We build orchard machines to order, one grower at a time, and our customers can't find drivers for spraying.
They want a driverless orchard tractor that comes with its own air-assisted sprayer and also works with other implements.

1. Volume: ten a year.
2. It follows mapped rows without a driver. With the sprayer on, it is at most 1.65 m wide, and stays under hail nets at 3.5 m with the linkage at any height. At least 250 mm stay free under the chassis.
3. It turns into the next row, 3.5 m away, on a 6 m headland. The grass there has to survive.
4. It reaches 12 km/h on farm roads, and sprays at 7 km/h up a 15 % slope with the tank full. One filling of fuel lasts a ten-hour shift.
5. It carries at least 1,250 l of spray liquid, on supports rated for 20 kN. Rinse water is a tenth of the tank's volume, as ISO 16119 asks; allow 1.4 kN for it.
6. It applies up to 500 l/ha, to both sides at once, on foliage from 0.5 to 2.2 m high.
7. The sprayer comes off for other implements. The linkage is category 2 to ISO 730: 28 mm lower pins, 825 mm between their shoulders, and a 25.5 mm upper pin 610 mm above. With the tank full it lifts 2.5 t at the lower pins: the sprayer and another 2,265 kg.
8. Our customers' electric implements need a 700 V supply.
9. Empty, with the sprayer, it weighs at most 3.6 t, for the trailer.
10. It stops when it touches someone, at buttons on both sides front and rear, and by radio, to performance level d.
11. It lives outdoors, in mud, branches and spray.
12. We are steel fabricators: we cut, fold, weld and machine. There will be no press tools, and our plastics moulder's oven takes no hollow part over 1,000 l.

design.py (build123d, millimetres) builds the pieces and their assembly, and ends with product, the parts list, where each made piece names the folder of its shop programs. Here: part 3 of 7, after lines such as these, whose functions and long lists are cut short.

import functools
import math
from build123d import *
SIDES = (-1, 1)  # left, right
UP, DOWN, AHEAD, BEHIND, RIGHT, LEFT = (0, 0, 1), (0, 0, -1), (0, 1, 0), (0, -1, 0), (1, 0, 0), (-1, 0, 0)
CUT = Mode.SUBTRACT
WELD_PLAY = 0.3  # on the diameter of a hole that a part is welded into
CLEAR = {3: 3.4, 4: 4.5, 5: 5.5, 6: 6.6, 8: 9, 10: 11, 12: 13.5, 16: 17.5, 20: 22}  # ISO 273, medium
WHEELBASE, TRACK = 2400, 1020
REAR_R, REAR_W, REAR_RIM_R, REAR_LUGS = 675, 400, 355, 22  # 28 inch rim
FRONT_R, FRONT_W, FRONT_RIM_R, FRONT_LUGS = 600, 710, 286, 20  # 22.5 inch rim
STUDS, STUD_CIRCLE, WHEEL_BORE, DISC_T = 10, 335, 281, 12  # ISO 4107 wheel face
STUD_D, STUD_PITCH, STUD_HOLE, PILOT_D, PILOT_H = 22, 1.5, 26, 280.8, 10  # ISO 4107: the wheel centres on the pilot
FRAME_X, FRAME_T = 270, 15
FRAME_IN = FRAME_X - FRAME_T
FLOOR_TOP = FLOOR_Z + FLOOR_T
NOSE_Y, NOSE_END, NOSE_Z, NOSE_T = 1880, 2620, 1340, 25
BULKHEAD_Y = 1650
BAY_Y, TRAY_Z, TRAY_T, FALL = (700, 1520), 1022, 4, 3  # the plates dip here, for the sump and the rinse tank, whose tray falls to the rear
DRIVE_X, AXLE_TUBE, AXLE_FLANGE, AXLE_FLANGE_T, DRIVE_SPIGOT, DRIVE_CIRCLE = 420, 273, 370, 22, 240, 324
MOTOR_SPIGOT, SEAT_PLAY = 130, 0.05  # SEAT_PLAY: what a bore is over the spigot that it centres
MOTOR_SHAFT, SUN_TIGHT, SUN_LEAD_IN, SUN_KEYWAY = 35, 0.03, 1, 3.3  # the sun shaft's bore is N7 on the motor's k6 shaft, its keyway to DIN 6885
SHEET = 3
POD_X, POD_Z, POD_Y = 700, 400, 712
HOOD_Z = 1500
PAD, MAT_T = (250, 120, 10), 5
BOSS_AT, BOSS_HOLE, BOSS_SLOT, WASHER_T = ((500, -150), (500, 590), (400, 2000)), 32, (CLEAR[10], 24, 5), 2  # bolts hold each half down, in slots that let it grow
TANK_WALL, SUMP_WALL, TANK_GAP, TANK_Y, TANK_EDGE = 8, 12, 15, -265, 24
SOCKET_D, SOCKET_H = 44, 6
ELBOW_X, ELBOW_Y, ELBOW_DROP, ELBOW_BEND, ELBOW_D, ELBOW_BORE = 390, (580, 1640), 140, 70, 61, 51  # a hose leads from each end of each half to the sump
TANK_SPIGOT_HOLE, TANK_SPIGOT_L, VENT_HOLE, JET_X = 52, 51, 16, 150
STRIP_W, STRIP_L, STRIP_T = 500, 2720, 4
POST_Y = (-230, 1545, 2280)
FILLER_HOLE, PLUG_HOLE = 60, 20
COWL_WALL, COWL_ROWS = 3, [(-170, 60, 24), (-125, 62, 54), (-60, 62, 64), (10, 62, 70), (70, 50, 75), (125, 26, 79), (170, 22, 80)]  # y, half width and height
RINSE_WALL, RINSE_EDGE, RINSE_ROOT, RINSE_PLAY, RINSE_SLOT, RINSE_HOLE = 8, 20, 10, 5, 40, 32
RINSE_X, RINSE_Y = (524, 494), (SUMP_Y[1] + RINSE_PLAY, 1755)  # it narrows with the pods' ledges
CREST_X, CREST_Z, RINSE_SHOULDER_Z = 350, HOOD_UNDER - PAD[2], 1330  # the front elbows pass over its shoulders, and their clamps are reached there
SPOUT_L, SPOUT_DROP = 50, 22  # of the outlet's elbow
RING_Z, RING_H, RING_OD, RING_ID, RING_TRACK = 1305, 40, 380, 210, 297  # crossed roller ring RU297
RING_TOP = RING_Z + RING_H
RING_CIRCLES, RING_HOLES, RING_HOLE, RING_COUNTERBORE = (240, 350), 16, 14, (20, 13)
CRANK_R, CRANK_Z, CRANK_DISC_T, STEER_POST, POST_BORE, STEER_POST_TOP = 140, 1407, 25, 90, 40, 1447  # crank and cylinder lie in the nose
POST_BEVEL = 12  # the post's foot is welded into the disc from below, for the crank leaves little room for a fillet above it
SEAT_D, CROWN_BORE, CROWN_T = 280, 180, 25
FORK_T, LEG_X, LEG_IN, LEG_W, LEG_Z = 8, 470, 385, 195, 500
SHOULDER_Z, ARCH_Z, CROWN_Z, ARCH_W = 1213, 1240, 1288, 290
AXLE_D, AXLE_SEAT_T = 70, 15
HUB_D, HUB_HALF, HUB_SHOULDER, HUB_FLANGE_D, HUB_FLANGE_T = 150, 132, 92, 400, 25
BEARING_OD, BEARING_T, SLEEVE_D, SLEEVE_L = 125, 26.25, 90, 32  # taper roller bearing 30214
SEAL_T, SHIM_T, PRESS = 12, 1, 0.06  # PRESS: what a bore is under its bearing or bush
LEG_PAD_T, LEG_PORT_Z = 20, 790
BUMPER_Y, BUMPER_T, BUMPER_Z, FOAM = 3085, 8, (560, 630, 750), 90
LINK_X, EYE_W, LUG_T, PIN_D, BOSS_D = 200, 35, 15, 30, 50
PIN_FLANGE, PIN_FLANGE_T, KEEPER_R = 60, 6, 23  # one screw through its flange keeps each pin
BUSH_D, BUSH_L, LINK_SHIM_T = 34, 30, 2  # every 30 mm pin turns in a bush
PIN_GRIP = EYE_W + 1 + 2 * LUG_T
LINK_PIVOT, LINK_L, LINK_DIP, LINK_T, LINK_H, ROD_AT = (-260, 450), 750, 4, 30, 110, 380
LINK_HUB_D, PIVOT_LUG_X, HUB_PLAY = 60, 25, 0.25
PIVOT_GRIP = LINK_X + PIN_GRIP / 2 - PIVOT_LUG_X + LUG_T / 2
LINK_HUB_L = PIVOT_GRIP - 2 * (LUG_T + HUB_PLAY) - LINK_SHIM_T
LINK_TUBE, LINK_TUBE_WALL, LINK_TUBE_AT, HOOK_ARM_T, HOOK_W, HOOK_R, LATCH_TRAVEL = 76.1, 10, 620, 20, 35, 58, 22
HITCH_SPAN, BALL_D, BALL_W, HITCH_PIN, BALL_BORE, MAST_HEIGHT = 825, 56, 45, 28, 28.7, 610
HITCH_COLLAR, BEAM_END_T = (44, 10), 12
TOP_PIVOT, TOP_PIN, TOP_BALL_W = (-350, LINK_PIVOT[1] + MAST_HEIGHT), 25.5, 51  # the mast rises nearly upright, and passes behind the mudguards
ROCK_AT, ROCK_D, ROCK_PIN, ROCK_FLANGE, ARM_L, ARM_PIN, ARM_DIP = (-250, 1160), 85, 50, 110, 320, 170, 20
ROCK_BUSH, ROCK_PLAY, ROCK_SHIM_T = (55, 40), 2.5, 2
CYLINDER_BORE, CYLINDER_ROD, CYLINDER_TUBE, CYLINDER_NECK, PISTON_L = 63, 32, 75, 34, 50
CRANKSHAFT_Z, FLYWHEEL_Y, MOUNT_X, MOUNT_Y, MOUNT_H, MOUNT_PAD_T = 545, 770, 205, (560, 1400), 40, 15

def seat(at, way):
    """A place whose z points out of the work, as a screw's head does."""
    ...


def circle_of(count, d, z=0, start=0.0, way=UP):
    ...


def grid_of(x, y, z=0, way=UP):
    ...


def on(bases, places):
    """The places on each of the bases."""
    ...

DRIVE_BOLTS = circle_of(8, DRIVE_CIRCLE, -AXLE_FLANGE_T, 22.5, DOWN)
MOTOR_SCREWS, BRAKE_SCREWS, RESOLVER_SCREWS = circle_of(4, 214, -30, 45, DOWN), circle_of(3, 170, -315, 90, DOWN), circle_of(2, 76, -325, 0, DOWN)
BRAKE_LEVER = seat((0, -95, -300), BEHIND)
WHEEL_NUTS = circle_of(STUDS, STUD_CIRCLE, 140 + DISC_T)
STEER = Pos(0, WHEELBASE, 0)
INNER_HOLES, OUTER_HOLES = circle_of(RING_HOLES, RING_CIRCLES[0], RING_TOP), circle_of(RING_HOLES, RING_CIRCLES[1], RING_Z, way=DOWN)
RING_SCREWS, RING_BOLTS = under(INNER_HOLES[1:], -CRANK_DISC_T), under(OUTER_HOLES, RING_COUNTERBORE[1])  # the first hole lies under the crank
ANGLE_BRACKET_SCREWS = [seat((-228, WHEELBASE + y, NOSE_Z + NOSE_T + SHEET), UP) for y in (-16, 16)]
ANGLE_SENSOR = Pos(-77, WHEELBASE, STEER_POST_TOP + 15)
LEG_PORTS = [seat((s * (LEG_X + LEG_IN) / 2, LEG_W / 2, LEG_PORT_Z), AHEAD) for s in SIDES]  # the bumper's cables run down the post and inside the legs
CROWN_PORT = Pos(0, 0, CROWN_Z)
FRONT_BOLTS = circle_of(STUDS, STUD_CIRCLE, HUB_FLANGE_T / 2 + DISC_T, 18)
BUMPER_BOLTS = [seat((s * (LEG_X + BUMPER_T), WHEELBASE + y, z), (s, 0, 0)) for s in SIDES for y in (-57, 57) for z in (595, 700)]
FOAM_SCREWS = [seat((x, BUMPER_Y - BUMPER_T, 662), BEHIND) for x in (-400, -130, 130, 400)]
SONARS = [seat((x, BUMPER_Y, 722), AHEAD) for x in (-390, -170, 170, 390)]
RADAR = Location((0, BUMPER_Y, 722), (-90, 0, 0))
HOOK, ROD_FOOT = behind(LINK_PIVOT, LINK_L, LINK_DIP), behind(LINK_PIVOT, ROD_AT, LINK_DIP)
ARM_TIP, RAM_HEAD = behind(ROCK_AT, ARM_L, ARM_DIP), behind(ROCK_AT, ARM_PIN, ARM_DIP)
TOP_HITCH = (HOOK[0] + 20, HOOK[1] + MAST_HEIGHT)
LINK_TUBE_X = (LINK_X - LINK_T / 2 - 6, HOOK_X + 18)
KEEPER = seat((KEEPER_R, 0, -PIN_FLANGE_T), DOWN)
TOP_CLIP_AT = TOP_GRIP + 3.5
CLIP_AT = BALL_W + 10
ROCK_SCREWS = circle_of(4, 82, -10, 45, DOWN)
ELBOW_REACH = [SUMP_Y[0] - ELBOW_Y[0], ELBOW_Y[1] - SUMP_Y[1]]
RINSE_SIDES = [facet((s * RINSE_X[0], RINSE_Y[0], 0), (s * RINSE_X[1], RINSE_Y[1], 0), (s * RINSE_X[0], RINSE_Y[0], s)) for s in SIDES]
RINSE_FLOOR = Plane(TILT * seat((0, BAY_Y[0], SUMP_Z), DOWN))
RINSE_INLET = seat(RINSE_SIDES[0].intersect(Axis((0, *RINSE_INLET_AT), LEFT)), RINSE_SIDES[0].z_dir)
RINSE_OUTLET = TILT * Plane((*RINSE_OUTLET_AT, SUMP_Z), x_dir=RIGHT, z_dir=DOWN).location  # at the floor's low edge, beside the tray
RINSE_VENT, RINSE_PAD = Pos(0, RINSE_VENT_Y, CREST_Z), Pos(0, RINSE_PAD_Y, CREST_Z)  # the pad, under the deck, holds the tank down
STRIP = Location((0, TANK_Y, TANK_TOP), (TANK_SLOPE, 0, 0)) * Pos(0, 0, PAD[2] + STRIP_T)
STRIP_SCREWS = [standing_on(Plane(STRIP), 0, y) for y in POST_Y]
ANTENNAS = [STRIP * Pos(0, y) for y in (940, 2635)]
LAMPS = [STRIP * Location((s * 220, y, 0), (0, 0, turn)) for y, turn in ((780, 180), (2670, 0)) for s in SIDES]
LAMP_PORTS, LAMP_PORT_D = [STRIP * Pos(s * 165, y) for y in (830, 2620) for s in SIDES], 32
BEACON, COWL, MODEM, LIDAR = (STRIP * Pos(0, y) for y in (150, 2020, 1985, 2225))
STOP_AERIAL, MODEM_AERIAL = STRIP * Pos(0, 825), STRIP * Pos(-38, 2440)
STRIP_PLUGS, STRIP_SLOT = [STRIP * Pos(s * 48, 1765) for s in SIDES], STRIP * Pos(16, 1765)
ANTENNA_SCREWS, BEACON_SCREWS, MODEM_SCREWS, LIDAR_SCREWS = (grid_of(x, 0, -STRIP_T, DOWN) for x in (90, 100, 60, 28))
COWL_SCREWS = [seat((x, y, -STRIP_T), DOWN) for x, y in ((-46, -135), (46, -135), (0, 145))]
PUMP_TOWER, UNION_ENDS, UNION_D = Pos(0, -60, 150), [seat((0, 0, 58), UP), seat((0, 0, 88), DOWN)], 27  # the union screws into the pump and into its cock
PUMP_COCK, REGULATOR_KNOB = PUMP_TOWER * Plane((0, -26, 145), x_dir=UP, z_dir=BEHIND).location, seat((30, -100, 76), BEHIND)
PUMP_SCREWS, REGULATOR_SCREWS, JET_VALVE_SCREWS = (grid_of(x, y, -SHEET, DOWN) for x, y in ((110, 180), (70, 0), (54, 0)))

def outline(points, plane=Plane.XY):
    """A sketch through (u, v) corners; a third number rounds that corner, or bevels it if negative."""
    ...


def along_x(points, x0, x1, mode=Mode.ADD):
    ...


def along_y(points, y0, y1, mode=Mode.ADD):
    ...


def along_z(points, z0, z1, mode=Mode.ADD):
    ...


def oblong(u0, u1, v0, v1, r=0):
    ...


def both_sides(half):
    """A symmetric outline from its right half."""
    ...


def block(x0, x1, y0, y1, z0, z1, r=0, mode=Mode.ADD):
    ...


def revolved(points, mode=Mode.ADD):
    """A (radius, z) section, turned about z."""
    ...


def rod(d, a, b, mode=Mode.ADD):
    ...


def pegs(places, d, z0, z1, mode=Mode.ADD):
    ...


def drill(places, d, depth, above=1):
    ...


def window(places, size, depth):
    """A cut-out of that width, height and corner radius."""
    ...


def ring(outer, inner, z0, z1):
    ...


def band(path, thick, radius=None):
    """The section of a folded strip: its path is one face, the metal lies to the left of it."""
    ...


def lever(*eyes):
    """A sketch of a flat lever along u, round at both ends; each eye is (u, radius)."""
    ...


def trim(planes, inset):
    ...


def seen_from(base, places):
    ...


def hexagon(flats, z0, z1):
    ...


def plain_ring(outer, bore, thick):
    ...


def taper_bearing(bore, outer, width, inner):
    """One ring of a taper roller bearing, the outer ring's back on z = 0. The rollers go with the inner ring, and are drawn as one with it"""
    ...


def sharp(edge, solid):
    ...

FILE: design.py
@functools.cache
def rinse_body(inset=0):
    """A crest, whose nose lies between the frame plates, on a wider foot with an ear outside each plate."""
    rear, front, step, nose = RINSE_Y[0] + inset, RINSE_Y[1] - inset, BAY_Y[1] - RINSE_PLAY - inset, BULKHEAD_Y - RINSE_PLAY - inset
    crest, neck, ear = CREST_X - inset, FRAME_IN - RINSE_PLAY - inset, FRAME_IN - RINSE_PLAY + RINSE_SLOT + inset
    shoulder, corner = RINSE_SHOULDER_Z - inset, RINSE_EDGE + 6 - inset
    with BuildPart() as body:
        along_z(both_sides([(crest, rear), (crest, step, corner), (neck, step), (neck, nose)]), TRAY_Z, CREST_Z - inset)
        block(-POD_X, POD_X, rear, step, TRAY_Z, shoulder)
        for s in SIDES:
            along_y([(s * ear, TRAY_Z), (s * POD_X, TRAY_Z), (s * POD_X, shoulder), (s * ear, shoulder, corner)], step, front)
        trim([*RINSE_SIDES, RINSE_FLOOR], inset)
        fillet([e for e in body.edges() if sharp(e, body.part) and e.is_interior], RINSE_ROOT + inset)
        fillet([e for e in body.edges() if sharp(e, body.part)], RINSE_EDGE - inset)
    return body.part

def make_rinse_tank():
    with BuildPart() as tank:
        add(rinse_body())
        add(rinse_body(RINSE_WALL), mode=CUT)
        drill([RINSE_INLET], SOCKET_D, RINSE_WALL + 1)
        drill([RINSE_OUTLET, RINSE_VENT], RINSE_HOLE, RINSE_WALL + 1)
    return tank.part


def make_rinse_outlet():
    with BuildPart() as elbow:
        rod(RINSE_HOLE, (0, 0, -RINSE_WALL), (0, 0, 38))
        rod(48, (0, 0, 0), (0, 0, 4))
        rod(24, (0, 0, SPOUT_DROP), (SPOUT_L, 0, SPOUT_DROP))
        rod(24, (0, 0, -RINSE_WALL), (0, 0, 34), CUT)
        rod(18, (0, 0, SPOUT_DROP), (SPOUT_L, 0, SPOUT_DROP), CUT)
    return elbow.part


def make_tank_spigot():
    r, bore, boss = ELBOW_BORE / 2, ELBOW_BORE / 2 - 4, TANK_SPIGOT_HOLE / 2
    with BuildPart() as spigot:  # its bead isn't drawn
        revolved([(bore, -TANK_WALL), (boss, -TANK_WALL), (boss, 0), (boss + 12, 0), (boss + 12, SOCKET_H), (r, SOCKET_H), (r, TANK_SPIGOT_L - 3), (r - 1, TANK_SPIGOT_L), (bore, TANK_SPIGOT_L)])
    return spigot.part


def make_tank_boss():
    """Its flange stands on the deck, so that the bolt doesn't crush the tank's wall."""
    r = BOSS_HOLE / 2
    with BuildPart() as boss:
        revolved([(0, -22), (r, -22), (r, 0), (r + 14, 0), (r + 14, PAD[2]), (0, PAD[2])])
        drill([Pos(0, 0, PAD[2])], 10, 24)
    return boss.part


def hose_elbow(reach):
    """It takes up what the mouldings are out of size, and how they move. Its bend is drawn in straight lengths"""
    start, side = -SOCKET_H - 4, ELBOW_BEND * math.tan(math.radians(15))
    slant = [(0, ELBOW_BEND - ELBOW_DROP - side), (side, ELBOW_BEND - ELBOW_DROP - side * (1 + math.sqrt(3))), (ELBOW_BEND - side, -ELBOW_DROP)]
    with BuildPart() as hose:
        with BuildLine(Plane.XZ) as path:
            Polyline((0, start), *slant, (reach + start, -ELBOW_DROP))
        with BuildSketch(Plane.XY.offset(start)):
            Circle(ELBOW_D / 2)
            Circle(ELBOW_BORE / 2, mode=CUT)
        sweep(path=path.line, transition=Transition.RIGHT)
    return hose.part


def make_tank_elbow():
    return hose_elbow(ELBOW_REACH[0])


def make_long_elbow():
    return hose_elbow(ELBOW_REACH[1])


def make_vent_elbow():
    with BuildPart() as elbow:
        rod(VENT_HOLE, (0, 0, -TANK_WALL), (0, 0, 24))
        rod(36, (0, 0, 0), (0, 0, 4))
        rod(13, (0, 0, 15), (36, 0, 15))
        rod(12, (0, 0, -TANK_WALL), (0, 0, 21), CUT)
        rod(10, (0, 0, 15), (36, 0, 15), CUT)
    return elbow.part


def make_tank_lid():  # neck and screw lid are drawn as one
    with BuildPart() as lid:
        revolved([(0, 44), (14, 44), (14, 38), (52, 38, -3), (52, 0), (40, 0), (40, -TANK_WALL), (36, -TANK_WALL), (36, 30), (0, 30)])
        pegs(circle_of(8, 102), 10, 10, 34)
    return lid.part


def make_level_sensor():
    with BuildPart() as sensor:
        revolved([(0, -30), (16, -30), (16, 0), (26, 0), (26, 10), (20, 10), (20, 24), (42, 32), (42, 79, 12), (0, 79)])
        rod(18, (0, 0, 54), (-62, 0, 54))
    return sensor.part


def make_tank_socket():
    r = SOCKET_D / 2
    with BuildPart() as socket:
        revolved([(16, SOCKET_H - 30), (r - 1, SOCKET_H - 30), (r, -SUMP_WALL), (r, 0), (r + 7, 0), (r + 7, SOCKET_H), (16, SOCKET_H)])
    return socket.part


def screwed_fitting(outside, inside=()):
    """M32 x 1.5 with a hexagon; the (radius, z) corners of what stands out, and of what reaches into the tank."""
    hexagon(41, 0, 10)
    revolved([*(inside or [(0, -30)]), (16, -30), (16, 5), *outside])


def make_hose_tail():
    with BuildPart() as fitting:
        screwed_fitting([(12, 5), (12, 34), (0, 34)])
        Hole(9)
    return fitting.part


def make_agitator():
    """Its jet draws four times its own flow in through the windows."""
    with BuildPart() as jet:
        screwed_fitting([(6, 5), (6, 34), (0, 34)], [(0, -150), (14, -150), (14, -30)])
        revolved([(0, -150), (10, -150), (10, -50), (1, -50), (1, -44), (4, -44), (4, 34), (0, 34)], CUT)
        block(-20, 20, -6, 6, -72, -52, mode=CUT)
    return jet.part


def make_rinse_nozzle():
    with BuildPart() as lance:
        screwed_fitting([(6, 5), (6, 34), (0, 34)], [(0, -400), (14, -400, -5), (14, -365), (8, -360), (8, -30)])
        rod(8, (0, 0, 34), (0, 0, -390), CUT)
        rod(3, (-15, 0, -382), (15, 0, -382), CUT)
    return lance.part


def make_ball_cock():
    """Drawn shut."""
    with BuildPart() as cock:
        screwed_fitting([(20, 5), (20, 62), (12, 62), (12, 84), (0, 84)])
        rod(12, (0, 0, 46), (0, 25, 46))
        block(-14, 14, 21, 26, 40, 52)
        drill([Pos(0, 0, 84)], 18, 28)
        drill([seat((0, 0, -30), DOWN)], 18, 66)
    return cock.part


def make_depth_gauge():
    with BuildPart() as gauge:
        screwed_fitting([(14, 5), (14, 60), (6, 60), (6, 74), (0, 74)])
    return gauge.part


def make_breather():
    with BuildPart() as valve:
        revolved([(0, -40), (15, -40), (16, -TANK_WALL), (16, 0), (27, 0), (27, 6), (18, 6), (18, 18), (0, 18)])
    return valve.part


def make_tank_pad():
    with BuildPart() as pad:
        block(-PAD[0] / 2, PAD[0] / 2, -PAD[1] / 2, PAD[1] / 2, 0, PAD[2], 10)
    return pad.part


def strip_post(k):
    """Stands between the tank's halves, and draws the strip down on them."""
    y, top = POST_Y[k], STRIP_SCREWS[k] * Pos(0, 0, -STRIP_T)
    with BuildPart() as post:
        block(-12.5, 12.5, y - 12.5, y + 12.5, HOOD_Z, top.position.Z + 10)
        split(bisect_by=Plane(top), keep=Keep.BOTTOM)
        drill([top], 10, 22)
    return post.part


def make_rear_post():
    return strip_post(0)


def make_middle_post():
    return strip_post(1)


def make_front_post():
    return strip_post(2)


def make_deck_strip():
    with BuildPart() as strip:
        along_x(band([(STRIP_L, 0), (-25, 0), (-90, -60)], STRIP_T, 8), -STRIP_W / 2, STRIP_W / 2)
        for places, d in ((STRIP_SCREWS, 10), (on(LAMPS, [seat((0, 0, -STRIP_T), DOWN)]), 8), (on(ANTENNAS, ANTENNA_SCREWS) + on([BEACON, STOP_AERIAL], BEACON_SCREWS), 6), (on(MODEM, MODEM_SCREWS) + on(LIDAR, LIDAR_SCREWS) + on(COWL, COWL_SCREWS), 5)):
            drill(seen_from(STRIP, places), CLEAR[d], STRIP_T)
        drill(seen_from(STRIP, [*ANTENNAS, BEACON, STOP_AERIAL, MODEM, LIDAR]), 16, STRIP_T)  # under their plugs
        drill(seen_from(STRIP, LAMP_PORTS), LAMP_PORT_D, STRIP_T)
        drill(seen_from(STRIP, [MODEM_AERIAL]), CLEAR[8], STRIP_T)
        window(seen_from(STRIP, STRIP_PLUGS), (PLUG_HOLE, PLUG_HOLE, 2), STRIP_T)
        window(seen_from(STRIP, [STRIP_SLOT]), (26, 10, 4), STRIP_T)
    return strip.part


def make_antenna():
    with BuildPart() as antenna:
        revolved([(0, 0), (66, 0), (66, 12), (76, 18), (76, 44, 8), (56, 62, 20), (0, 62)])
        drill(ANTENNA_SCREWS, 6, 16)
    return antenna.part


def make_stop_aerial():
    with BuildPart() as aerial:
        block(-75, 75, -22, 22, 0, 40, 14)
        fillet(aerial.edges().group_by(Axis.Z)[-1], 8)
        drill(BEACON_SCREWS, 6, 16)
    return aerial.part


def make_strip_plug():
    half = PLUG_HOLE / 2
    with BuildPart() as plug:
        for grow, z0, z1 in ((2, 0, 3), (0, -STRIP_T, 0), (1, -STRIP_T - 2, -STRIP_T)):
            block(-half - grow, half + grow, -half - grow, half + grow, z0, z1, 2 + grow)
    return plug.part


def make_work_lamp():
    with BuildPart() as lamp:
        along_y(band([(-24, 70), (-24, 0), (24, 0), (24, 70)], 4), -14, 14)
        block(-24, 24, -48, 20, 0, 3, 6)  # foot
        rod(20, (0, 0, 2), (0, 0, 14))
        rod(14, (-31, 0, 62), (31, 0, 62))  # clamp bolt
        rod(86, (0, 5, 85), (0, 32, 85))
        rod(66, (0, -24, 85), (0, 5, 85))
        for x in range(-24, 25, 12):  # cooling ribs
            block(x - 2, x + 2, -32, -20, 66, 104)
        drill([Pos(0, 0, 14)], 8, 14)
    return lamp.part


def make_beacon():
    with BuildPart() as base:
        block(-72, 72, -85, 85, 0, 40, 45)
        fillet(base.edges().group_by(Axis.Z)[-1], 12)
        drill(BEACON_SCREWS, 6, 16)
    return base.part


def make_beacon_lens():
    with BuildPart() as lens:
        revolved([(0, 0), (44, 0), (44, 14, 10), (0, 14)])
    return lens.part


def make_lidar():
    with BuildPart() as lidar:
        revolved([(0, 0), (26, 0), (26, 14), (21, 20), (21, 78), (0, 78)])  # its stem lifts the window over the antenna
        drill(LIDAR_SCREWS, 5, 14)
    return lidar.part


def make_lidar_window():
    with BuildPart() as dome:
        revolved([(0, 78), (20, 78), (20, 98, 14), (0, 98)])
    return dome.part


def make_modem_aerial():
    with BuildPart() as aerial:
        revolved([(0, -12), (4, -12), (4, 0), (11, 0), (11, 8), (8, 12), (8, 42, -3), (0, 42)])
    return aerial.part


def make_modem():
    with BuildPart() as modem:
        block(-45, 45, -70, 70, 0, 42, 8)
        drill(MODEM_SCREWS, 5, 14)
    return modem.part


def make_radio_cowl():
    """It rises from the rear, and narrows like a bottle to the lidar."""
    def shape(wall):
        ends = {COWL_ROWS[0][0]: wall, COWL_ROWS[-1][0]: -wall}
        return [outline(both_sides([(x - wall, -wall), (x - wall, z - wall, 0.6 * min(x, z) - wall)]), Plane.XZ.offset(-y - ends.get(y, 0))) for y, x, z in COWL_ROWS]

    with BuildPart() as cowl:
        loft(shape(0))
        loft(shape(COWL_WALL), mode=CUT)
        for place in COWL_SCREWS:
            x, y, _ = place.position
            half = 14 if x else 20
            block(x - half, x + half, y - 8, y + 8, 0, 16)
        drill(COWL_SCREWS, 3.8, 20)
    return cowl.part


def make_spray_pump():
    with BuildPart() as pump:
        block(-70, 70, -110, 110, 0, 16, -8)
        rod(116, (0, -20, 74), (0, 130, 74))  # motor, with its ribs, fan cowl and terminal box
        with Locations(*[Pos(0, 40, 74) * Rot(0, 30 * k, 0) * Pos(0, 0, 60) for k in range(-4, 5)]):
            Box(4, 110, 12)
        rod(130, (0, 100, 74), (0, 135, 74))
        block(-30, 30, 45, 105, 120, 150, -6)
        rod(18, (0, 90, 150), (0, 90, 160))
        along_y(oblong(-66, 66, 10, 150, -28), -130, -20)  # crankcase
        for way in (LEFT, RIGHT, BEHIND):  # diaphragm covers and their screws
            cover = Pos(0, -70 if way == BEHIND else -75, 80) * seat(Vector(way) * (60 if way == BEHIND else 66), way)
            pegs([cover], 84, -1, 9)
            with Locations(*on(cover, circle_of(4, 66, 11, 45))):
                Box(9, 9, 4)
        revolve(PUMP_TOWER * outline([(0, -1), (34, -1), (34, 14), (28, 18), (28, 58), (0, 58)], Plane.XZ), Axis(PUMP_TOWER.position, UP))  # strainer
        drill(on(PUMP_TOWER, UNION_ENDS[:1]), UNION_D, 14)
        drill(PUMP_SCREWS, 8, 18)
    return pump.part


def make_pump_union():
    with BuildPart() as union:
        hexagon(54, 58, 88)
        rod(UNION_D, (0, 0, 46), (0, 0, 100))
    return union.part


def make_pump_valve():
    """The three-way cock: spray liquid comes in from the front, and rinse water from the side."""
    with BuildPart() as valve:
        revolved([(0, 88), (20, 88), (20, 116), (26, 120), (26, 170, -6), (0, 170)])
        rod(44, (0, 20, 145), (0, -26, 145))
        rod(10, (0, -26, 145), (0, -40, 145))
        rod(30, (0, 0, 145), (0, 50, 145))
        rod(30, (-48, 0, 106), (48, 0, 106))
        drill(UNION_ENDS[1:], UNION_D, 14)
    return valve.part


def make_regulator():
    with BuildPart() as unit:
        block(-55, 55, -100, 100, 0, 20, -10)
        block(-55, 55, -100, -10, 20, 100, -4)  # relief valve, and the cap over its spring
        revolve(Pos(0, -55) * outline([(0, 100), (30, 100), (30, 116), (22, 122), (22, 160, -5), (0, 160)], Plane.XZ), Axis((0, -55, 0), UP))
        rod(10, REGULATOR_KNOB.position, (REGULATOR_KNOB * Pos(0, 0, 14)).position)
        rod(40, (0, -20, 50), (0, 20, 50))
        rod(36, (0, -99, 35), (0, -130, 35))  # quick coupling, whose sleeve takes the plug of the sprayer's hose
        rod(28, (0, -100, 35), (0, -131, 35), CUT)
        revolve(Pos(0, 45) * outline([(0, 20), (42, 20), (42, 76), (50, 76), (50, 98), (45, 98), (45, 160), (36, 190), (0, 190)], Plane.XZ), Axis((0, 45, 0), UP))  # filter, and its ribbed ring nut
        with Locations(*on(Pos(0, 45, 87), circle_of(10, 102))):
            Box(6, 8, 22)
        drill(REGULATOR_SCREWS, 8, 18)
    return unit.part


def make_jet_valve():
    """Sends the left pump's flow to the three agitators or to the three rinse nozzles."""
    with BuildPart() as valve:
        block(-42, 42, -28, 28, 0, 60, 8)
        pegs([Pos(x, y) for x in (-28, 0, 28) for y in (-16, 16)], 11, 60, 82)
        rod(10, (0, 28, 34), (0, 42, 34))
        drill(JET_VALVE_SCREWS, 8, 18)
    return valve.part


def make_red_knob():
    with BuildPart() as knob:
        revolved([(0, 14), (5, 14), (5, 0), (20, 0), (20, 26, -4), (0, 26)])
        pegs(circle_of(5, 36), 12, 4, 20)
    return knob.part


def make_red_lever():
    """Its handle lies along x."""
    with BuildPart() as handle:
        revolved([(0, 14), (5, 14), (5, 2), (13, 2), (13, 24, -3), (0, 24)])
        along_y([(0, 14), (24, 14), (68, 22, -2), (68, 31, -2), (20, 27), (0, 22)], -9, 9)
    return handle.part


# Wheels

def tyre(radius, width, seat_r, bead, lugs, lug_h, drop):
    """A hollow carcass about x, with two rows of swept lugs that meet in a vee."""
    half, crown = width / 2, radius - lug_h
    belly, shoulder = (seat_r + crown) / 2 + 15, crown - drop
    wall = [(bead, seat_r), (bead, seat_r + 26), (half, belly, 150), (half - 8, shoulder - 26), (half - 34, shoulder + 3)]
    skin = [*wall, (0, crown + 2, 600), *((-x, *r) for x, *r in wall[::-1])]
    room = both_sides([(bead - 18, seat_r - 5), (bead - 18, seat_r + 26), (half - 26, belly), (half - 26, shoulder - 24)])

    def lug_section(x, turn, thick, top, root):
        return [(x, -r * math.sin(a), -r * math.cos(a)) for r, a in ((root, turn - 0.45 * thick / radius), (top, turn), (top, turn + thick / radius), (root, turn + 1.45 * thick / radius))]

    sweep = 1.05 * half / radius
    rows = [lug_section(-18, 0, 42, radius, crown - 14), lug_section(0.3 * half, -0.5 * sweep, 44, radius - 0.15 * drop, crown - 20),
            lug_section(0.65 * half, -0.9 * sweep, 38, radius - 0.4 * drop, crown - 0.7 * drop - 14), lug_section(half - 1, -1.2 * sweep, 34, radius - 0.8 * drop, shoulder - 40)]
    facets = [rows[0], rows[-1], *(corners for a, b in zip(rows, rows[1:]) for k in range(4) for corners in ((a[k - 1], a[k], b[k]), (a[k - 1], b[k], b[k - 1])))]
    with BuildPart() as rubber:
        revolve(outline(skin) - outline(room), Axis.X)
        lug = Solid(Shell([Face(Wire.make_polygon(corners)) for corners in facets])).fix()
        add([Rot(360 * (k + shift) / lugs, 0, 0) * one for one, shift in ((lug, 0), (lug.mirror(Plane.YZ), 0.5)) for k in range(lugs)])
    return rubber.part


def make_rear_tyre():
    return tyre(REAR_R, REAR_W, REAR_RIM_R, 165, REAR_LUGS, 42, 22)


def make_front_tyre():
    return tyre(FRONT_R, FRONT_W, FRONT_RIM_R, 305, FRONT_LUGS, 26, 45)


def rim(seat_r, bead, middle, disc_z, holes):
    """A drop-centre rim about z, with its dished disc."""
    well = seat_r - 36
    half = [(seat_r + 26, bead + 12), (seat_r + 26, bead), (seat_r, bead), (seat_r, bead - 45), (well, bead - 75)]
    inner = [(well - 6, bead - 72), (seat_r - 6, bead - 42), (seat_r - 6, bead + 6), (seat_r + 20, bead + 6), (seat_r + 20, bead + 12)]
    revolved([(r, middle + z, *c) for r, z, *c in inner + half] + [(r, middle - z, *c) for r, z, *c in (inner + half)[::-1]])
    revolved([(WHEEL_BORE / 2, disc_z), (205, disc_z), (well - 3, disc_z - 45), (well - 3, disc_z - 45 + DISC_T), (208, disc_z + DISC_T), (WHEEL_BORE / 2, disc_z + DISC_T)])
    drill(holes, STUD_HOLE, DISC_T)


def make_rear_rim():
    with BuildPart() as wheel:
        rim(REAR_RIM_R, 165, TRACK / 2 - DRIVE_X, 140, WHEEL_NUTS)
    return wheel.part


def make_front_rim():
    with BuildPart() as wheel:
        rim(FRONT_RIM_R, 305, 0, HUB_FLANGE_T / 2, FRONT_BOLTS)
    return wheel.part


# Wheel drive: z points outward from the axle flange but for the hub

def make_gear_spindle():
    with BuildPart() as spindle:
        revolved([(32, -11), ((MOTOR_SPIGOT + SEAT_PLAY) / 2, -11), ((MOTOR_SPIGOT + SEAT_PLAY) / 2, -15), (DRIVE_SPIGOT / 2 - 1, -15), (DRIVE_SPIGOT / 2, -14), (DRIVE_SPIGOT / 2, 0), (AXLE_FLANGE / 2, 0), (AXLE_FLANGE / 2, 25), (108, 25), (108, 27), (100, 27), (100, 133), (108, 133), (108, 150),
                  (40, 150), (40, 132), (80, 132), (80, 25), (32, 25)])
        pegs(circle_of(3, 144), 40, 150, 200)  # the fixed planet carrier
        pegs(circle_of(3, 144), 96, 154, 196)
        drill(DRIVE_BOLTS, 16, AXLE_FLANGE_T + 25)
        drill(MOTOR_SCREWS, 10, 15 + 24)
    return spindle.part


def make_gear_hub():
    with BuildPart() as hub:
        revolved([(140, 28), (155, 28), (155, 115), (192, 115), (192, 140), (PILOT_D / 2, 140), (PILOT_D / 2, 160), (140, 162), (140, 268, -5), (105, 268), (100, 284), (0, 284), (0, 262), (15.5, 262), (15.5, 250), (121, 250), (121, 137), (137, 137), (137, 124),
                  (140, 124), (140, 88), (128, 88), (128, 72), (140, 72)])
        pegs(WHEEL_NUTS, STUD_D, -DISC_T, 34)  # studs
        pegs(circle_of(12, 244), 15, 268, 276)  # the cover's screws
        pegs(circle_of(2, 120), 26, 284, 289)  # oil plugs
    return hub.part


def make_drive_cone():
    return taper_bearing(200, 280, 45, True)


def make_drive_cup():
    return taper_bearing(200, 280, 45, False)


def make_sun_shaft():
    """It comes with the gearbox, is pressed onto the motor's shaft, and goes into the planets with the motor."""
    bore = (MOTOR_SHAFT - SUN_TIGHT) / 2
    with BuildPart() as sun:
        revolved([(0, 261), (15, 261, -SUN_LEAD_IN), (15, 246), (23, 246), (23, 152), (18, 152), (18, 60), (31, 50), (31, -12), (bore, -12, -SUN_LEAD_IN), (bore, 40), (0, 40)])
        block(-5, 5, 0, MOTOR_SHAFT / 2 + SUN_KEYWAY, -12, 40, mode=CUT)  # the bore's air leaves over the key
    return sun.part


def make_wheel_motor():
    with BuildPart() as housing:
        revolved([(17.6, -15), (118, -15), (118, -30), (95, -30), (95, -245), (17.6, -245), (17.6, -225), (84, -225), (84, -40), (17.6, -40)])
        ring(MOTOR_SPIGOT, MOTOR_SPIGOT - 20, -15, -11.5)  # IEC 60072 flange spigot
        block(-28, 28, 86, 116, -245, -145, 6)  # power and coolant plugs
        drill(MOTOR_SCREWS, CLEAR[10], 15)
        drill(BRAKE_SCREWS, 8, 70 + 18)
    return housing.part


def stator(outer, bore, z0, z1):
    ring(outer, bore, z0 + 20, z1 - 20)
    ring(outer - 14, bore + 8, z0, z1)  # the winding's ends


def make_wheel_stator():
    with BuildPart() as pack:
        stator(168, 112, -221, -44)
    return pack.part


def make_wheel_rotor():
    shaft = MOTOR_SHAFT / 2
    with BuildPart() as rotor:
        revolved([(0, 40), (shaft, 40, -SUN_LEAD_IN), (shaft, -40.2), (24, -40.2), (24, -64), (55, -64), (55, -201), (24, -201), (24, -224.8), (shaft, -224.8), (shaft, -246), (15, -246), (15, -318), (8, -318), (8, -345), (0, -345)])
        block(-5, 5, 0, 20.5, -10, 38)  # keys, to DIN 6885
        block(-4, 4, 0, 18, -286, -256)
    return rotor.part


def make_brake():
    with BuildPart() as body:
        revolved([(26, -245), (95, -245), (95, -315), (45, -315), (45, -321), (20, -321), (20, -290), (26, -290), (26, -267.2), (76, -267.2), (76, -255.8), (26, -255.8)])
        drill(BRAKE_SCREWS, CLEAR[8], 70)
        drill(RESOLVER_SCREWS, 4, 4 + 12)
        drill([BRAKE_LEVER], 8, 14)
    return body.part


def make_brake_lever():
    """The hand release, just inside the rear plate's cover."""
    with BuildPart() as handle:
        revolved([(0, -12), (4, -12), (4, 0), (5, 0), (5, 36), (11, 42), (11, 62, -3), (0, 62)])
    return handle.part


def make_brake_disc():
    with BuildPart() as disc:
        revolved([(15, -256), (74, -256), (74, -267), (24, -267), (24, -286), (15, -286)])
        block(-4, 4, 0, 18, -286, -256, mode=CUT)
    return disc.part


def make_resolver():
    with BuildPart() as sensor:
        revolved([(8.5, -321), (44, -321), (44, -325), (30, -325), (30, -352), (0, -352), (0, -346), (8.5, -346)])
        drill(RESOLVER_SCREWS, CLEAR[4], 4)
    return sensor.part


# Steering

def make_outer_ring():
    track, vee, mid = RING_TRACK / 2, 11, RING_Z + RING_H / 2
    with BuildPart() as race:
        revolved([(track + 0.25, RING_Z), (RING_OD / 2, RING_Z), (RING_OD / 2, RING_TOP), (track + 0.25, RING_TOP), (track + 0.25, mid + vee), (track + 0.25 + vee, mid), (track + 0.25, mid - vee)])
        drill(OUTER_HOLES, RING_HOLE, RING_H)
        drill(OUTER_HOLES, *RING_COUNTERBORE)
    return race.part


def make_inner_ring():
    track, vee, mid = RING_TRACK / 2, 11, RING_Z + RING_H / 2
    with BuildPart() as race:  # the crossed rollers are drawn as a ridge
        revolved([(RING_ID / 2, RING_Z), (track, RING_Z), (track, mid - vee), (track + vee, mid), (track, mid + vee), (track, RING_TOP), (RING_ID / 2, RING_TOP)])
        drill(INNER_HOLES, RING_HOLE, RING_H)
    return race.part


def make_crank_disc(milled=True):
    """Its face and spigot are milled after the post is welded in."""
    with BuildPart() as disc:
        ring(SEAT_D, STEER_POST + WELD_PLAY, NOSE_Z, RING_TOP + CRANK_DISC_T)
        drill(RING_SCREWS, CLEAR[12], CRANK_DISC_T + 10)
        if milled:
            revolved(oblong((RING_ID - SEAT_PLAY) / 2, SEAT_D, NOSE_Z, RING_TOP), CUT)
    return disc.part


def make_steering_post():
    r, bore = STEER_POST / 2, POST_BORE / 2
    with BuildPart() as post:  # the bore's ends are eased for the cables
        revolved([(bore + 4, NOSE_Z), (r - POST_BEVEL, NOSE_Z), (r, NOSE_Z + POST_BEVEL), (r, STEER_POST_TOP - 1), (r - 1, STEER_POST_TOP), (bore + 4, STEER_POST_TOP), (bore, STEER_POST_TOP - 6), (bore, NOSE_Z + 6)])
    return post.part


def make_crank_plate():
    with BuildPart() as crank:
        extrude(lever((0, 60), (CRANK_R, 28)), LUG_T / 2, both=True)
        Hole((STEER_POST + WELD_PLAY) / 2)
        drill([Pos(CRANK_R, 0, LUG_T / 2)], PIN_D, LUG_T)
        drill([Pos(CRANK_R - KEEPER_R, 0, LUG_T / 2)], 6, LUG_T)
    return crank.part


def make_angle_magnet():
    return plain_ring(STEER_POST + 20, STEER_POST + 0.2, 7)


def make_angle_sensor():
    with BuildPart() as sensor:
        block(-20, 20, -28, 28, -21, 0, 8)
        rod(12, (0, -28, -10), (0, -44, -10))
        drill(grid_of(26, 0), 4, 10)
    return sensor.part


def make_angle_bracket():
    top = ANGLE_SENSOR.position.Z
    with BuildPart() as bracket:
        along_y(band([(-250, NOSE_Z + NOSE_T), (-200, NOSE_Z + NOSE_T), (-200, top), (ANGLE_SENSOR.position.X + 22, top)], SHEET), WHEELBASE - 28, WHEELBASE + 28)
        drill(ANGLE_BRACKET_SCREWS, CLEAR[6], SHEET)
        drill(on(ANGLE_SENSOR, grid_of(26, 0, SHEET)), CLEAR[4], SHEET)
    return bracket.part


def cylinder_eye(x, way):
    rod(60, (x, -EYE_W / 2, 0), (x, EYE_W / 2, 0))
    block(min(x, x + way * CYLINDER_NECK), max(x, x + way * CYLINDER_NECK), -EYE_W / 2, EYE_W / 2, -17, 17)
    rod(BUSH_D, (x, -EYE_W, 0), (x, EYE_W, 0), CUT)


def cylinder_barrel(stroke):
    floor = CYLINDER_NECK + 28
    gland = floor + PISTON_L + stroke
    front = gland + 67
    with BuildPart() as barrel:
        rod(CYLINDER_TUBE, (CYLINDER_NECK, 0, 0), (front, 0, 0))
        chamfer(barrel.edges().filter_by(GeomType.CIRCLE), 2)
        for x in (floor + 4, gland):  # ports
            rod(25, (x, 0, 0), (x, 0, CYLINDER_TUBE / 2 + 10))
        rod(CYLINDER_BORE, (floor, 0, 0), (gland, 0, 0), CUT)
        rod(CYLINDER_ROD + 0.1, (floor, 0, 0), (front, 0, 0), CUT)
        cylinder_eye(0, 1)
    return barrel.part


def cylinder_rod(shut):
    """With its eye at the origin."""
    tail = CYLINDER_NECK + 28 - shut
    with BuildPart() as ram:
        rod(CYLINDER_BORE - 0.1, (tail, 0, 0), (tail + PISTON_L, 0, 0))
        rod(CYLINDER_ROD, (tail, 0, 0), (-25, 0, 0))
        cylinder_eye(0, -1)
    return ram.part


# Fork, about the steering axis

def make_fork_band():
    with BuildPart() as strip:
        along_y(band(both_sides([(340, CROWN_Z), (LEG_X, SHOULDER_Z), (LEG_X, LEG_Z)][::-1]), FORK_T, 20), -LEG_W / 2, LEG_W / 2)
        drill(seen_from(STEER, BUMPER_BOLTS), CLEAR[12], 20)
        drill([seat((s * LEG_X, 0, FRONT_R), (s, 0, 0)) for s in SIDES], 50, FORK_T)  # reaches the axle's bolts
        drill([CROWN_PORT], LAMP_PORT_D, FORK_T)
    return strip.part


def make_leg_pad():
    """Inside the right leg, for the threads of the bumper's bolts"""
    x = LEG_X - FORK_T
    with BuildPart() as pad:
        along_x(oblong(-80, 80, 555, 725, 10), x - LEG_PAD_T, x)
        drill(seen_from(STEER, BUMPER_BOLTS[4:]), 12, BUMPER_T + FORK_T + LEG_PAD_T)
        drill([seat((x, 0, FRONT_R), RIGHT)], 50, LEG_PAD_T)
    return pad.part


def make_fork_arch():
    with BuildPart() as arch:
        along_y(band(both_sides([(LEG_IN, LEG_Z), (LEG_IN, ARCH_Z - 50), (LEG_IN - 70, ARCH_Z)])[::-1], FORK_T, 20), -ARCH_W / 2, ARCH_W / 2)
        along_x(both_sides([(LEG_W / 2, LEG_Z), (LEG_W / 2, 760), (ARCH_W / 2, 1100), (ARCH_W / 2, CROWN_Z)]), -LEG_X, LEG_X, Mode.INTERSECT)
        drill([seat((s * (LEG_IN + FORK_T), 0, FRONT_R), (s, 0, 0)) for s in SIDES], CLEAR[20], FORK_T)
    return arch.part


def make_fork_web(ports=()):
    outer = [(LEG_X - FORK_T, LEG_Z), (LEG_X - FORK_T, SHOULDER_Z - 5, 20), (338, CROWN_Z - FORK_T - 0.2, 20)]
    inner = [(LEG_IN - 67.4, ARCH_Z + FORK_T + 0.2, 28), (LEG_IN + FORK_T, ARCH_Z - 45.5, 28), (LEG_IN + FORK_T, LEG_Z)]
    with BuildPart() as web:
        along_y(both_sides(outer) + both_sides(inner[::-1])[::-1], -FORK_T / 2, FORK_T / 2)
        if ports:
            drill(ports, LAMP_PORT_D, LEG_W)
    return web.part


def make_ported_web():
    return make_fork_web(LEG_PORTS)

def make_crown_ring(milled=True):
    """Its face and spigot are milled on the welded fork."""
    with BuildPart() as seat_ring:
        ring(SEAT_D, CROWN_BORE, CROWN_Z, CROWN_Z + CROWN_T)
        drill(RING_SCREWS, 12, RING_TOP + CRANK_DISC_T - CROWN_Z)
        if milled:
            revolved(oblong((RING_ID - SEAT_PLAY) / 2, SEAT_D, RING_Z, CROWN_Z + CROWN_T), CUT)
    return seat_ring.part


def make_axle_seat():
    r = AXLE_D / 2 + 0.4
    with BuildPart() as saddle:
        along_z([(-70, -70, 15), (30, -70), (30, -r), (-r, -r, r - 0.5), (-r, r, r - 0.5), (30, r), (30, 70), (-70, 70, 15)], LEG_IN - AXLE_SEAT_T, LEG_IN)
    return saddle.part


def make_front_axle():
    r = AXLE_D / 2 - 0.01  # g6: the standing rings of the bearings slide on it
    with BuildPart() as axle:
        revolved([(0, -LEG_IN), (r - 1, -LEG_IN), (r, 2 - LEG_IN), (r, LEG_IN - 2), (r - 1, LEG_IN), (0, LEG_IN)])
        drill([seat((0, 0, s * LEG_IN), (0, 0, s)) for s in SIDES], 20, 45)
    return axle.part


def make_front_hub(stock=0):
    """The bearings' seats are bored after the flange is welded on."""
    r = (BEARING_OD - PRESS) / 2 - stock
    half = [(HUB_D / 2, HUB_HALF - 1), (HUB_D / 2 - 1, HUB_HALF), (r + 1 + stock, HUB_HALF), (r, HUB_HALF - 1 - stock), (r, HUB_SHOULDER), (55, HUB_SHOULDER)]
    with BuildPart() as hub:
        revolved(half + [(r, -z) for r, z in half[::-1]])
    return hub.part


def make_hub_flange(milled=True):
    """The wheel's face and pilot are milled on the welded hub."""
    face = HUB_FLANGE_T / 2
    with BuildPart() as flange:
        ring(HUB_FLANGE_D, HUB_D + WELD_PLAY, -face, face + PILOT_H)
        drill(FRONT_BOLTS, STUD_D, DISC_T + HUB_FLANGE_T)
        if milled:
            revolved(oblong(PILOT_D / 2, HUB_FLANGE_D / 2 + 1, face, face + PILOT_H), CUT)
    return flange.part


def make_hub_cup():
    return taper_bearing(AXLE_D, BEARING_OD, BEARING_T, False)


def make_hub_cone():
    return taper_bearing(AXLE_D, BEARING_OD, BEARING_T, True)


def make_hub_seal():
    lip, out = SLEEVE_D / 2, BEARING_OD / 2
    with BuildPart() as seal:
        revolved([(lip - 0.4, 2), (lip + 3, 2), (lip + 3, SEAL_T - 2), (out - 2, SEAL_T - 2), (out - 2, 0), (out, 0), (out, SEAL_T), (lip + 1, SEAL_T)])
    return seal.part


def make_seal_sleeve():
    with BuildPart() as sleeve:
        revolved([(AXLE_D / 2 + 0.1, 0), (SLEEVE_D / 2 - 1, 0), (SLEEVE_D / 2, 2), (SLEEVE_D / 2, SLEEVE_L - 2), (SLEEVE_D / 2 - 1, SLEEVE_L), (AXLE_D / 2 + 0.1, SLEEVE_L)])
    return sleeve.part


def make_axle_spacer():
    with BuildPart() as spacer:
        ring(83, 71, HUB_SHOULDER + BEARING_T + SLEEVE_L, LEG_IN - AXLE_SEAT_T - SHIM_T)
    return spacer.part


def make_hub_shim():
    with BuildPart() as shim:
        ring(90, AXLE_D + 0.1, 0, SHIM_T)
    return shim.part


def make_bumper():
    low, nose, top = BUMPER_Z
    rear, x = WHEELBASE - LEG_W / 2, LEG_X + BUMPER_T
    with BuildPart() as bumper:
        along_z(band([(x, rear), (x, BUMPER_Y), (-x, BUMPER_Y), (-x, rear)], BUMPER_T, 14), low, top)
        along_x([(rear, low), (rear + LEG_W, low), (BUMPER_Y - 120, nose), (BUMPER_Y, nose), (BUMPER_Y, top), (rear, top)], -x, x, Mode.INTERSECT)
        drill(BUMPER_BOLTS, CLEAR[12], BUMPER_T)
        drill([seat((s * x, 2770, 725), (s, 0, 0)) for s in SIDES], 20, BUMPER_T)
        drill(FOAM_SCREWS, CLEAR[8], BUMPER_T)
        drill(SONARS, 18, BUMPER_T)
        drill(on(RADAR, grid_of(80, 0)), CLEAR[6], BUMPER_T)
        drill([RADAR], 20, BUMPER_T)
    return bumper.part


def make_safety_edge():
    with BuildPart() as foam:
        along_x([(BUMPER_Y, BUMPER_Z[1]), (BUMPER_Y + FOAM, BUMPER_Z[1], 28), (BUMPER_Y + FOAM, 695, 28), (BUMPER_Y, 695)], 16 - LEG_X, LEG_X - 16)
        drill(FOAM_SCREWS, 8, BUMPER_T + 16)
    return foam.part


def make_sonar():
    with BuildPart() as sensor:
        revolved([(0, -24), (6, -24), (6, -BUMPER_T), (9, -BUMPER_T), (9, 0), (19, 0), (19, 34, -3), (0, 34)])
    return sensor.part


def make_radar():
    with BuildPart() as radar:
        block(-55, 55, -24, 24, 0, 32, 8)
        rod(12, (0, 0, -24), (0, 0, 0))  # plug
        drill(grid_of(80, 0, -BUMPER_T, DOWN), 6, BUMPER_T + 12)
    return radar.part


# Three-point linkage

def make_rock_tube(stock=0):
    """The bushes' seats are bored after the arms are welded on."""
    r, end = (ROCK_BUSH[0] - PRESS) / 2 - stock, FRAME_IN - ROCK_PLAY
    half = [(ROCK_D / 2, end - 1), (ROCK_D / 2 - 1, end), (r + 1 + stock, end), (r, end - 1 - stock), (r, end - ROCK_BUSH[1]), (26, end - ROCK_BUSH[1])]
    with BuildPart() as tube:
        revolved(half + [(r, -z) for r, z in half[::-1]])
    return tube.part


def make_rock_bush():
    with BuildPart() as bush:
        ring(ROCK_BUSH[0], ROCK_PIN + 0.12, 0, ROCK_BUSH[1])
    return bush.part


def make_rock_seat(stock=0):
    """Both are bored in line in the welded frame."""
    r, out = ROCK_PIN / 2 - stock, ROCK_FLANGE / 2
    with BuildPart() as disc:
        revolved([(r, 1 + stock), (r + 1 + stock, 0), (out - 3, 0), (out, 3), (out, FRAME_T - 3), (out - 3, FRAME_T), (r + 0.5 + stock, FRAME_T), (r, FRAME_T - 0.5 - stock)])  # bevelled for its welds
        drill(ROCK_SCREWS, 10, 10 + FRAME_T)
    return disc.part


def make_rock_pin():
    with BuildPart() as pin:
        revolved([(0, -10), (ROCK_FLANGE / 2 - 1, -10), (ROCK_FLANGE / 2, -9), (ROCK_FLANGE / 2, 0), (ROCK_PIN / 2 - 0.015, 0), (ROCK_PIN / 2 - 0.015, FRAME_T + 43), (ROCK_PIN / 2 - 1, FRAME_T + 45), (0, FRAME_T + 45)])
        drill(ROCK_SCREWS, CLEAR[10], 10)
    return pin.part


def make_lift_arm():
    with BuildPart() as arm:
        extrude(Plane.YZ * lever((-ARM_L, 31), (0, 62)), LUG_T / 2, both=True)
        drill([seat((LUG_T / 2, 0, 0), RIGHT)], ROCK_D + WELD_PLAY, LUG_T)
        drill([seat((LUG_T / 2, -y, 0), RIGHT) for y in (ARM_PIN, ARM_L)], PIN_D, LUG_T)
        drill([seat((LUG_T / 2, -98, z), RIGHT) for z in (-22, 22)] + [seat((LUG_T / 2, KEEPER_R - y, 0), RIGHT) for y in (ARM_PIN, ARM_L)], 6, LUG_T)
    return arm.part


def make_lift_sensor():
    with BuildPart() as sensor:
        block(-30, 30, -20, 20, 0, 4, 6)
        block(-15, 15, -20, 20, 4, 24, 4)
        drill(grid_of(44, 0, 4), CLEAR[6], 4)
    return sensor.part


def make_link_pin(grip=PIN_GRIP):
    r, rim_r = PIN_D / 2 - 0.02, PIN_FLANGE / 2  # f7
    with BuildPart() as pin:
        revolved([(0, -PIN_FLANGE_T), (rim_r - 0.5, -PIN_FLANGE_T), (rim_r, 0.5 - PIN_FLANGE_T), (rim_r, 0), (r, 0), (r, grip + 1), (r - 1, grip + 3), (0, grip + 3)])
        drill([KEEPER], CLEAR[6], PIN_FLANGE_T)
    return pin.part


def make_pivot_pin():
    return make_link_pin(PIVOT_GRIP)


def make_top_pin():
    r = (TOP_PIN - 0.1) / 2
    with BuildPart() as pin:  # ISO 730 category 2
        revolved([(0, -10), (18, -10), (19, -9), (19, 0), (r, 0), (r, TOP_CLIP_AT + 11), (r - 2, TOP_CLIP_AT + 14), (0, TOP_CLIP_AT + 14)])
        rod(6.5, (-20, 0, TOP_CLIP_AT), (20, 0, TOP_CLIP_AT), CUT)
    return pin.part


def make_hitch_pin():
    r, collar, back = HITCH_PIN / 2 - 0.05, HITCH_COLLAR[0] / 2, HITCH_COLLAR[1]
    with BuildPart() as pin:  # ISO 730 category 2
        revolved([(0, -40), (r - 1, -40), (r, -39), (r, -back), (collar, -back), (collar, -1), (collar - 1, 0), (r, 0), (r, CLIP_AT + 11), (r - 2, CLIP_AT + 14), (0, CLIP_AT + 14)])
        rod(6.5, (-20, 0, CLIP_AT), (20, 0, CLIP_AT), CUT)
    return pin.part


def make_lower_link():
    """About its pivot. It runs straight between the tyres; behind them a tube leads out to its hook."""
    end, eye = LINK_H / 2, LINK_TUBE / 2 + LINK_T
    half = [(end, end, end - 5), (-ROD_AT - 100, end, 100), (-LINK_TUBE_AT + 40, eye, 100), (-LINK_TUBE_AT - eye, eye, eye - 5)]
    with BuildPart() as link:
        along_x(half + [(y, -z, r) for y, z, r in half[::-1]], -LINK_T / 2, LINK_T / 2)
        for y, d in ((0, LINK_HUB_D), (ROD_AT, BOSS_D), (LINK_TUBE_AT, LINK_TUBE)):
            drill([seat((LINK_T / 2, -y, 0), RIGHT)], d + WELD_PLAY, LINK_T)
    return link.part


def make_link_tube():
    with BuildPart() as tube:
        ring(LINK_TUBE, LINK_TUBE - 2 * LINK_TUBE_WALL, *LINK_TUBE_X)
    return tube.part


def make_tube_plug():
    """As sold: its ribs fold over in the tube."""
    r, bore = LINK_TUBE / 2, LINK_TUBE / 2 - LINK_TUBE_WALL
    ribs = [point for z in (-6, -15) for point in ((bore - 1.2, z + 1), (bore + 0.4, z + 1), (bore + 0.4, z), (bore - 1.2, z))]
    with BuildPart() as plug:
        revolved([(0, 5), (r, 5), (r, 0), (bore - 1.2, 0), *ribs, (bore - 1.2, -17), (bore - 3, -17), (bore - 3, 0), (0, 0)])
    return plug.part


def make_hook_arm():
    """About the hook's middle."""
    y, end = LINK_L - LINK_TUBE_AT, LINK_H / 2
    with BuildPart() as arm:
        along_x([(HOOK_R, -end), (y + end, -end, end - 5), (y + end, end, end - 5), (y - 30, end, 20), (y - end + 8, 20, 10), (HOOK_R, 20)], -HOOK_ARM_T / 2, HOOK_ARM_T / 2)
        drill([seat((HOOK_ARM_T / 2, y, 0), RIGHT)], LINK_TUBE + WELD_PLAY, HOOK_ARM_T)
    return arm.part


def make_quick_hook():
    with BuildPart() as hook:
        along_x([(HOOK_R, -HOOK_R), (HOOK_R, 62, 8), (24, 62, 8), (0, 0), (-36, 34, 5), (-HOOK_R, 20, 10), (-HOOK_R, -HOOK_R, HOOK_R - 4)], -HOOK_W / 2, HOOK_W / 2)
        Sphere(BALL_D / 2 + 0.1, mode=CUT)
        rod(BALL_D + 0.2, (0, 0, 0), (0, 0, 70), CUT)
        block(-10.1, 10.1, 0, HOOK_R, 25.9, 44.1, mode=CUT)
    return hook.part


def make_hook_latch():
    """Its spring pushes it over the ball, which lifts it aside on the way in."""
    with BuildPart() as latch:
        along_x([(8, 26), (HOOK_R - 1, 26), (HOOK_R - 1, 44), (24, 44), (8, 30)], -10, 10)
        Sphere(BALL_D / 2 + 0.1, mode=CUT)
    return latch.part


def make_hitch_ball():
    with BuildPart() as ball:  # ISO 730 category 2
        Sphere(BALL_D / 2, rotation=(0, 90, 0))
        Box(BALL_W, BALL_D, BALL_D, mode=Mode.INTERSECT)
        rod(BALL_BORE, (-BALL_D, 0, 0), (BALL_D, 0, 0), CUT)
    return ball.part


def link_eye(d, z0, z1, stock):
    """Its bore is reamed in the welded link."""
    r, out, lead = BUSH_D / 2 - stock, d / 2, 1 + stock
    with BuildPart() as eye:
        revolved([(r, z0 + lead), (r + lead, z0), (out - 1, z0), (out, z0 + 1), (out, z1 - 1), (out - 1, z1), (r + lead, z1), (r, z1 - lead)])
    return eye.part


def make_link_boss(stock=0):
    return link_eye(BOSS_D, -BUSH_L / 2, BUSH_L / 2, stock)


def make_link_hub(stock=0):
    """A bush in each end takes the twist that the hook puts on the link."""
    return link_eye(LINK_HUB_D, 0, LINK_HUB_L, stock)


def make_lift_rod():
    """A turnbuckle along x, from its eye to its fork."""
    span = math.dist(ARM_TIP, ROD_FOOT)
    with BuildPart() as link:
        rod(30, (25, 0, 0), (span - 90, 0, 0))
        rod(44, (190, 0, 0), (span - 190, 0, 0))
        for x in (178, span - 190):  # lock nuts
            rod(50, (x, 0, 0), (x + 12, 0, 0))
        cylinder_eye(0, 1)
        along_y([(span - 112, -20), (span + 30, -30, 26), (span + 30, 30, 26), (span - 112, 20)], -PIN_GRIP / 2, PIN_GRIP / 2)
        block(span - 90, span + 40, -EYE_W / 2 - 0.5, EYE_W / 2 + 0.5, -40, 40, mode=CUT)
        rod(PIN_D + 0.1, (span, -40, 0), (span, 40, 0), CUT)
        rod(6, (span - KEEPER_R, -40, 0), (span - KEEPER_R, 40, 0), CUT)
    return link.part


def make_top_link():
    span = math.dist(TOP_PIVOT, TOP_HITCH)
    with BuildPart() as link:
        rod(30, (20, 0, 0), (span - 20, 0, 0))
        rod(48, (130, 0, 0), (span - 130, 0, 0))
        rod(12, (span / 2, -60, 0), (span / 2, 60, 0))  # tommy bar
        for x in (0, span):
            rod(62, (x, -14, 0), (x, 14, 0))
            rod(40, (x, -TOP_BALL_W / 2, 0), (x, TOP_BALL_W / 2, 0))
            rod(TOP_PIN + 0.2, (x, -40, 0), (x, 40, 0), CUT)
    return link.part


# Power plant, hydraulics and electrics

def engine_foot(y):
    low = FLOOR_TOP + MOUNT_PAD_T + MOUNT_H
    block(-MOUNT_X - 35, MOUNT_X + 35, y - 35, y + 35, low, low + 14, 12)
    block(-150, 150, y - 35, y + 35, low, low + 90)
    drill([Pos(s * MOUNT_X, y, low + 14) for s in SIDES], CLEAR[12], 14)
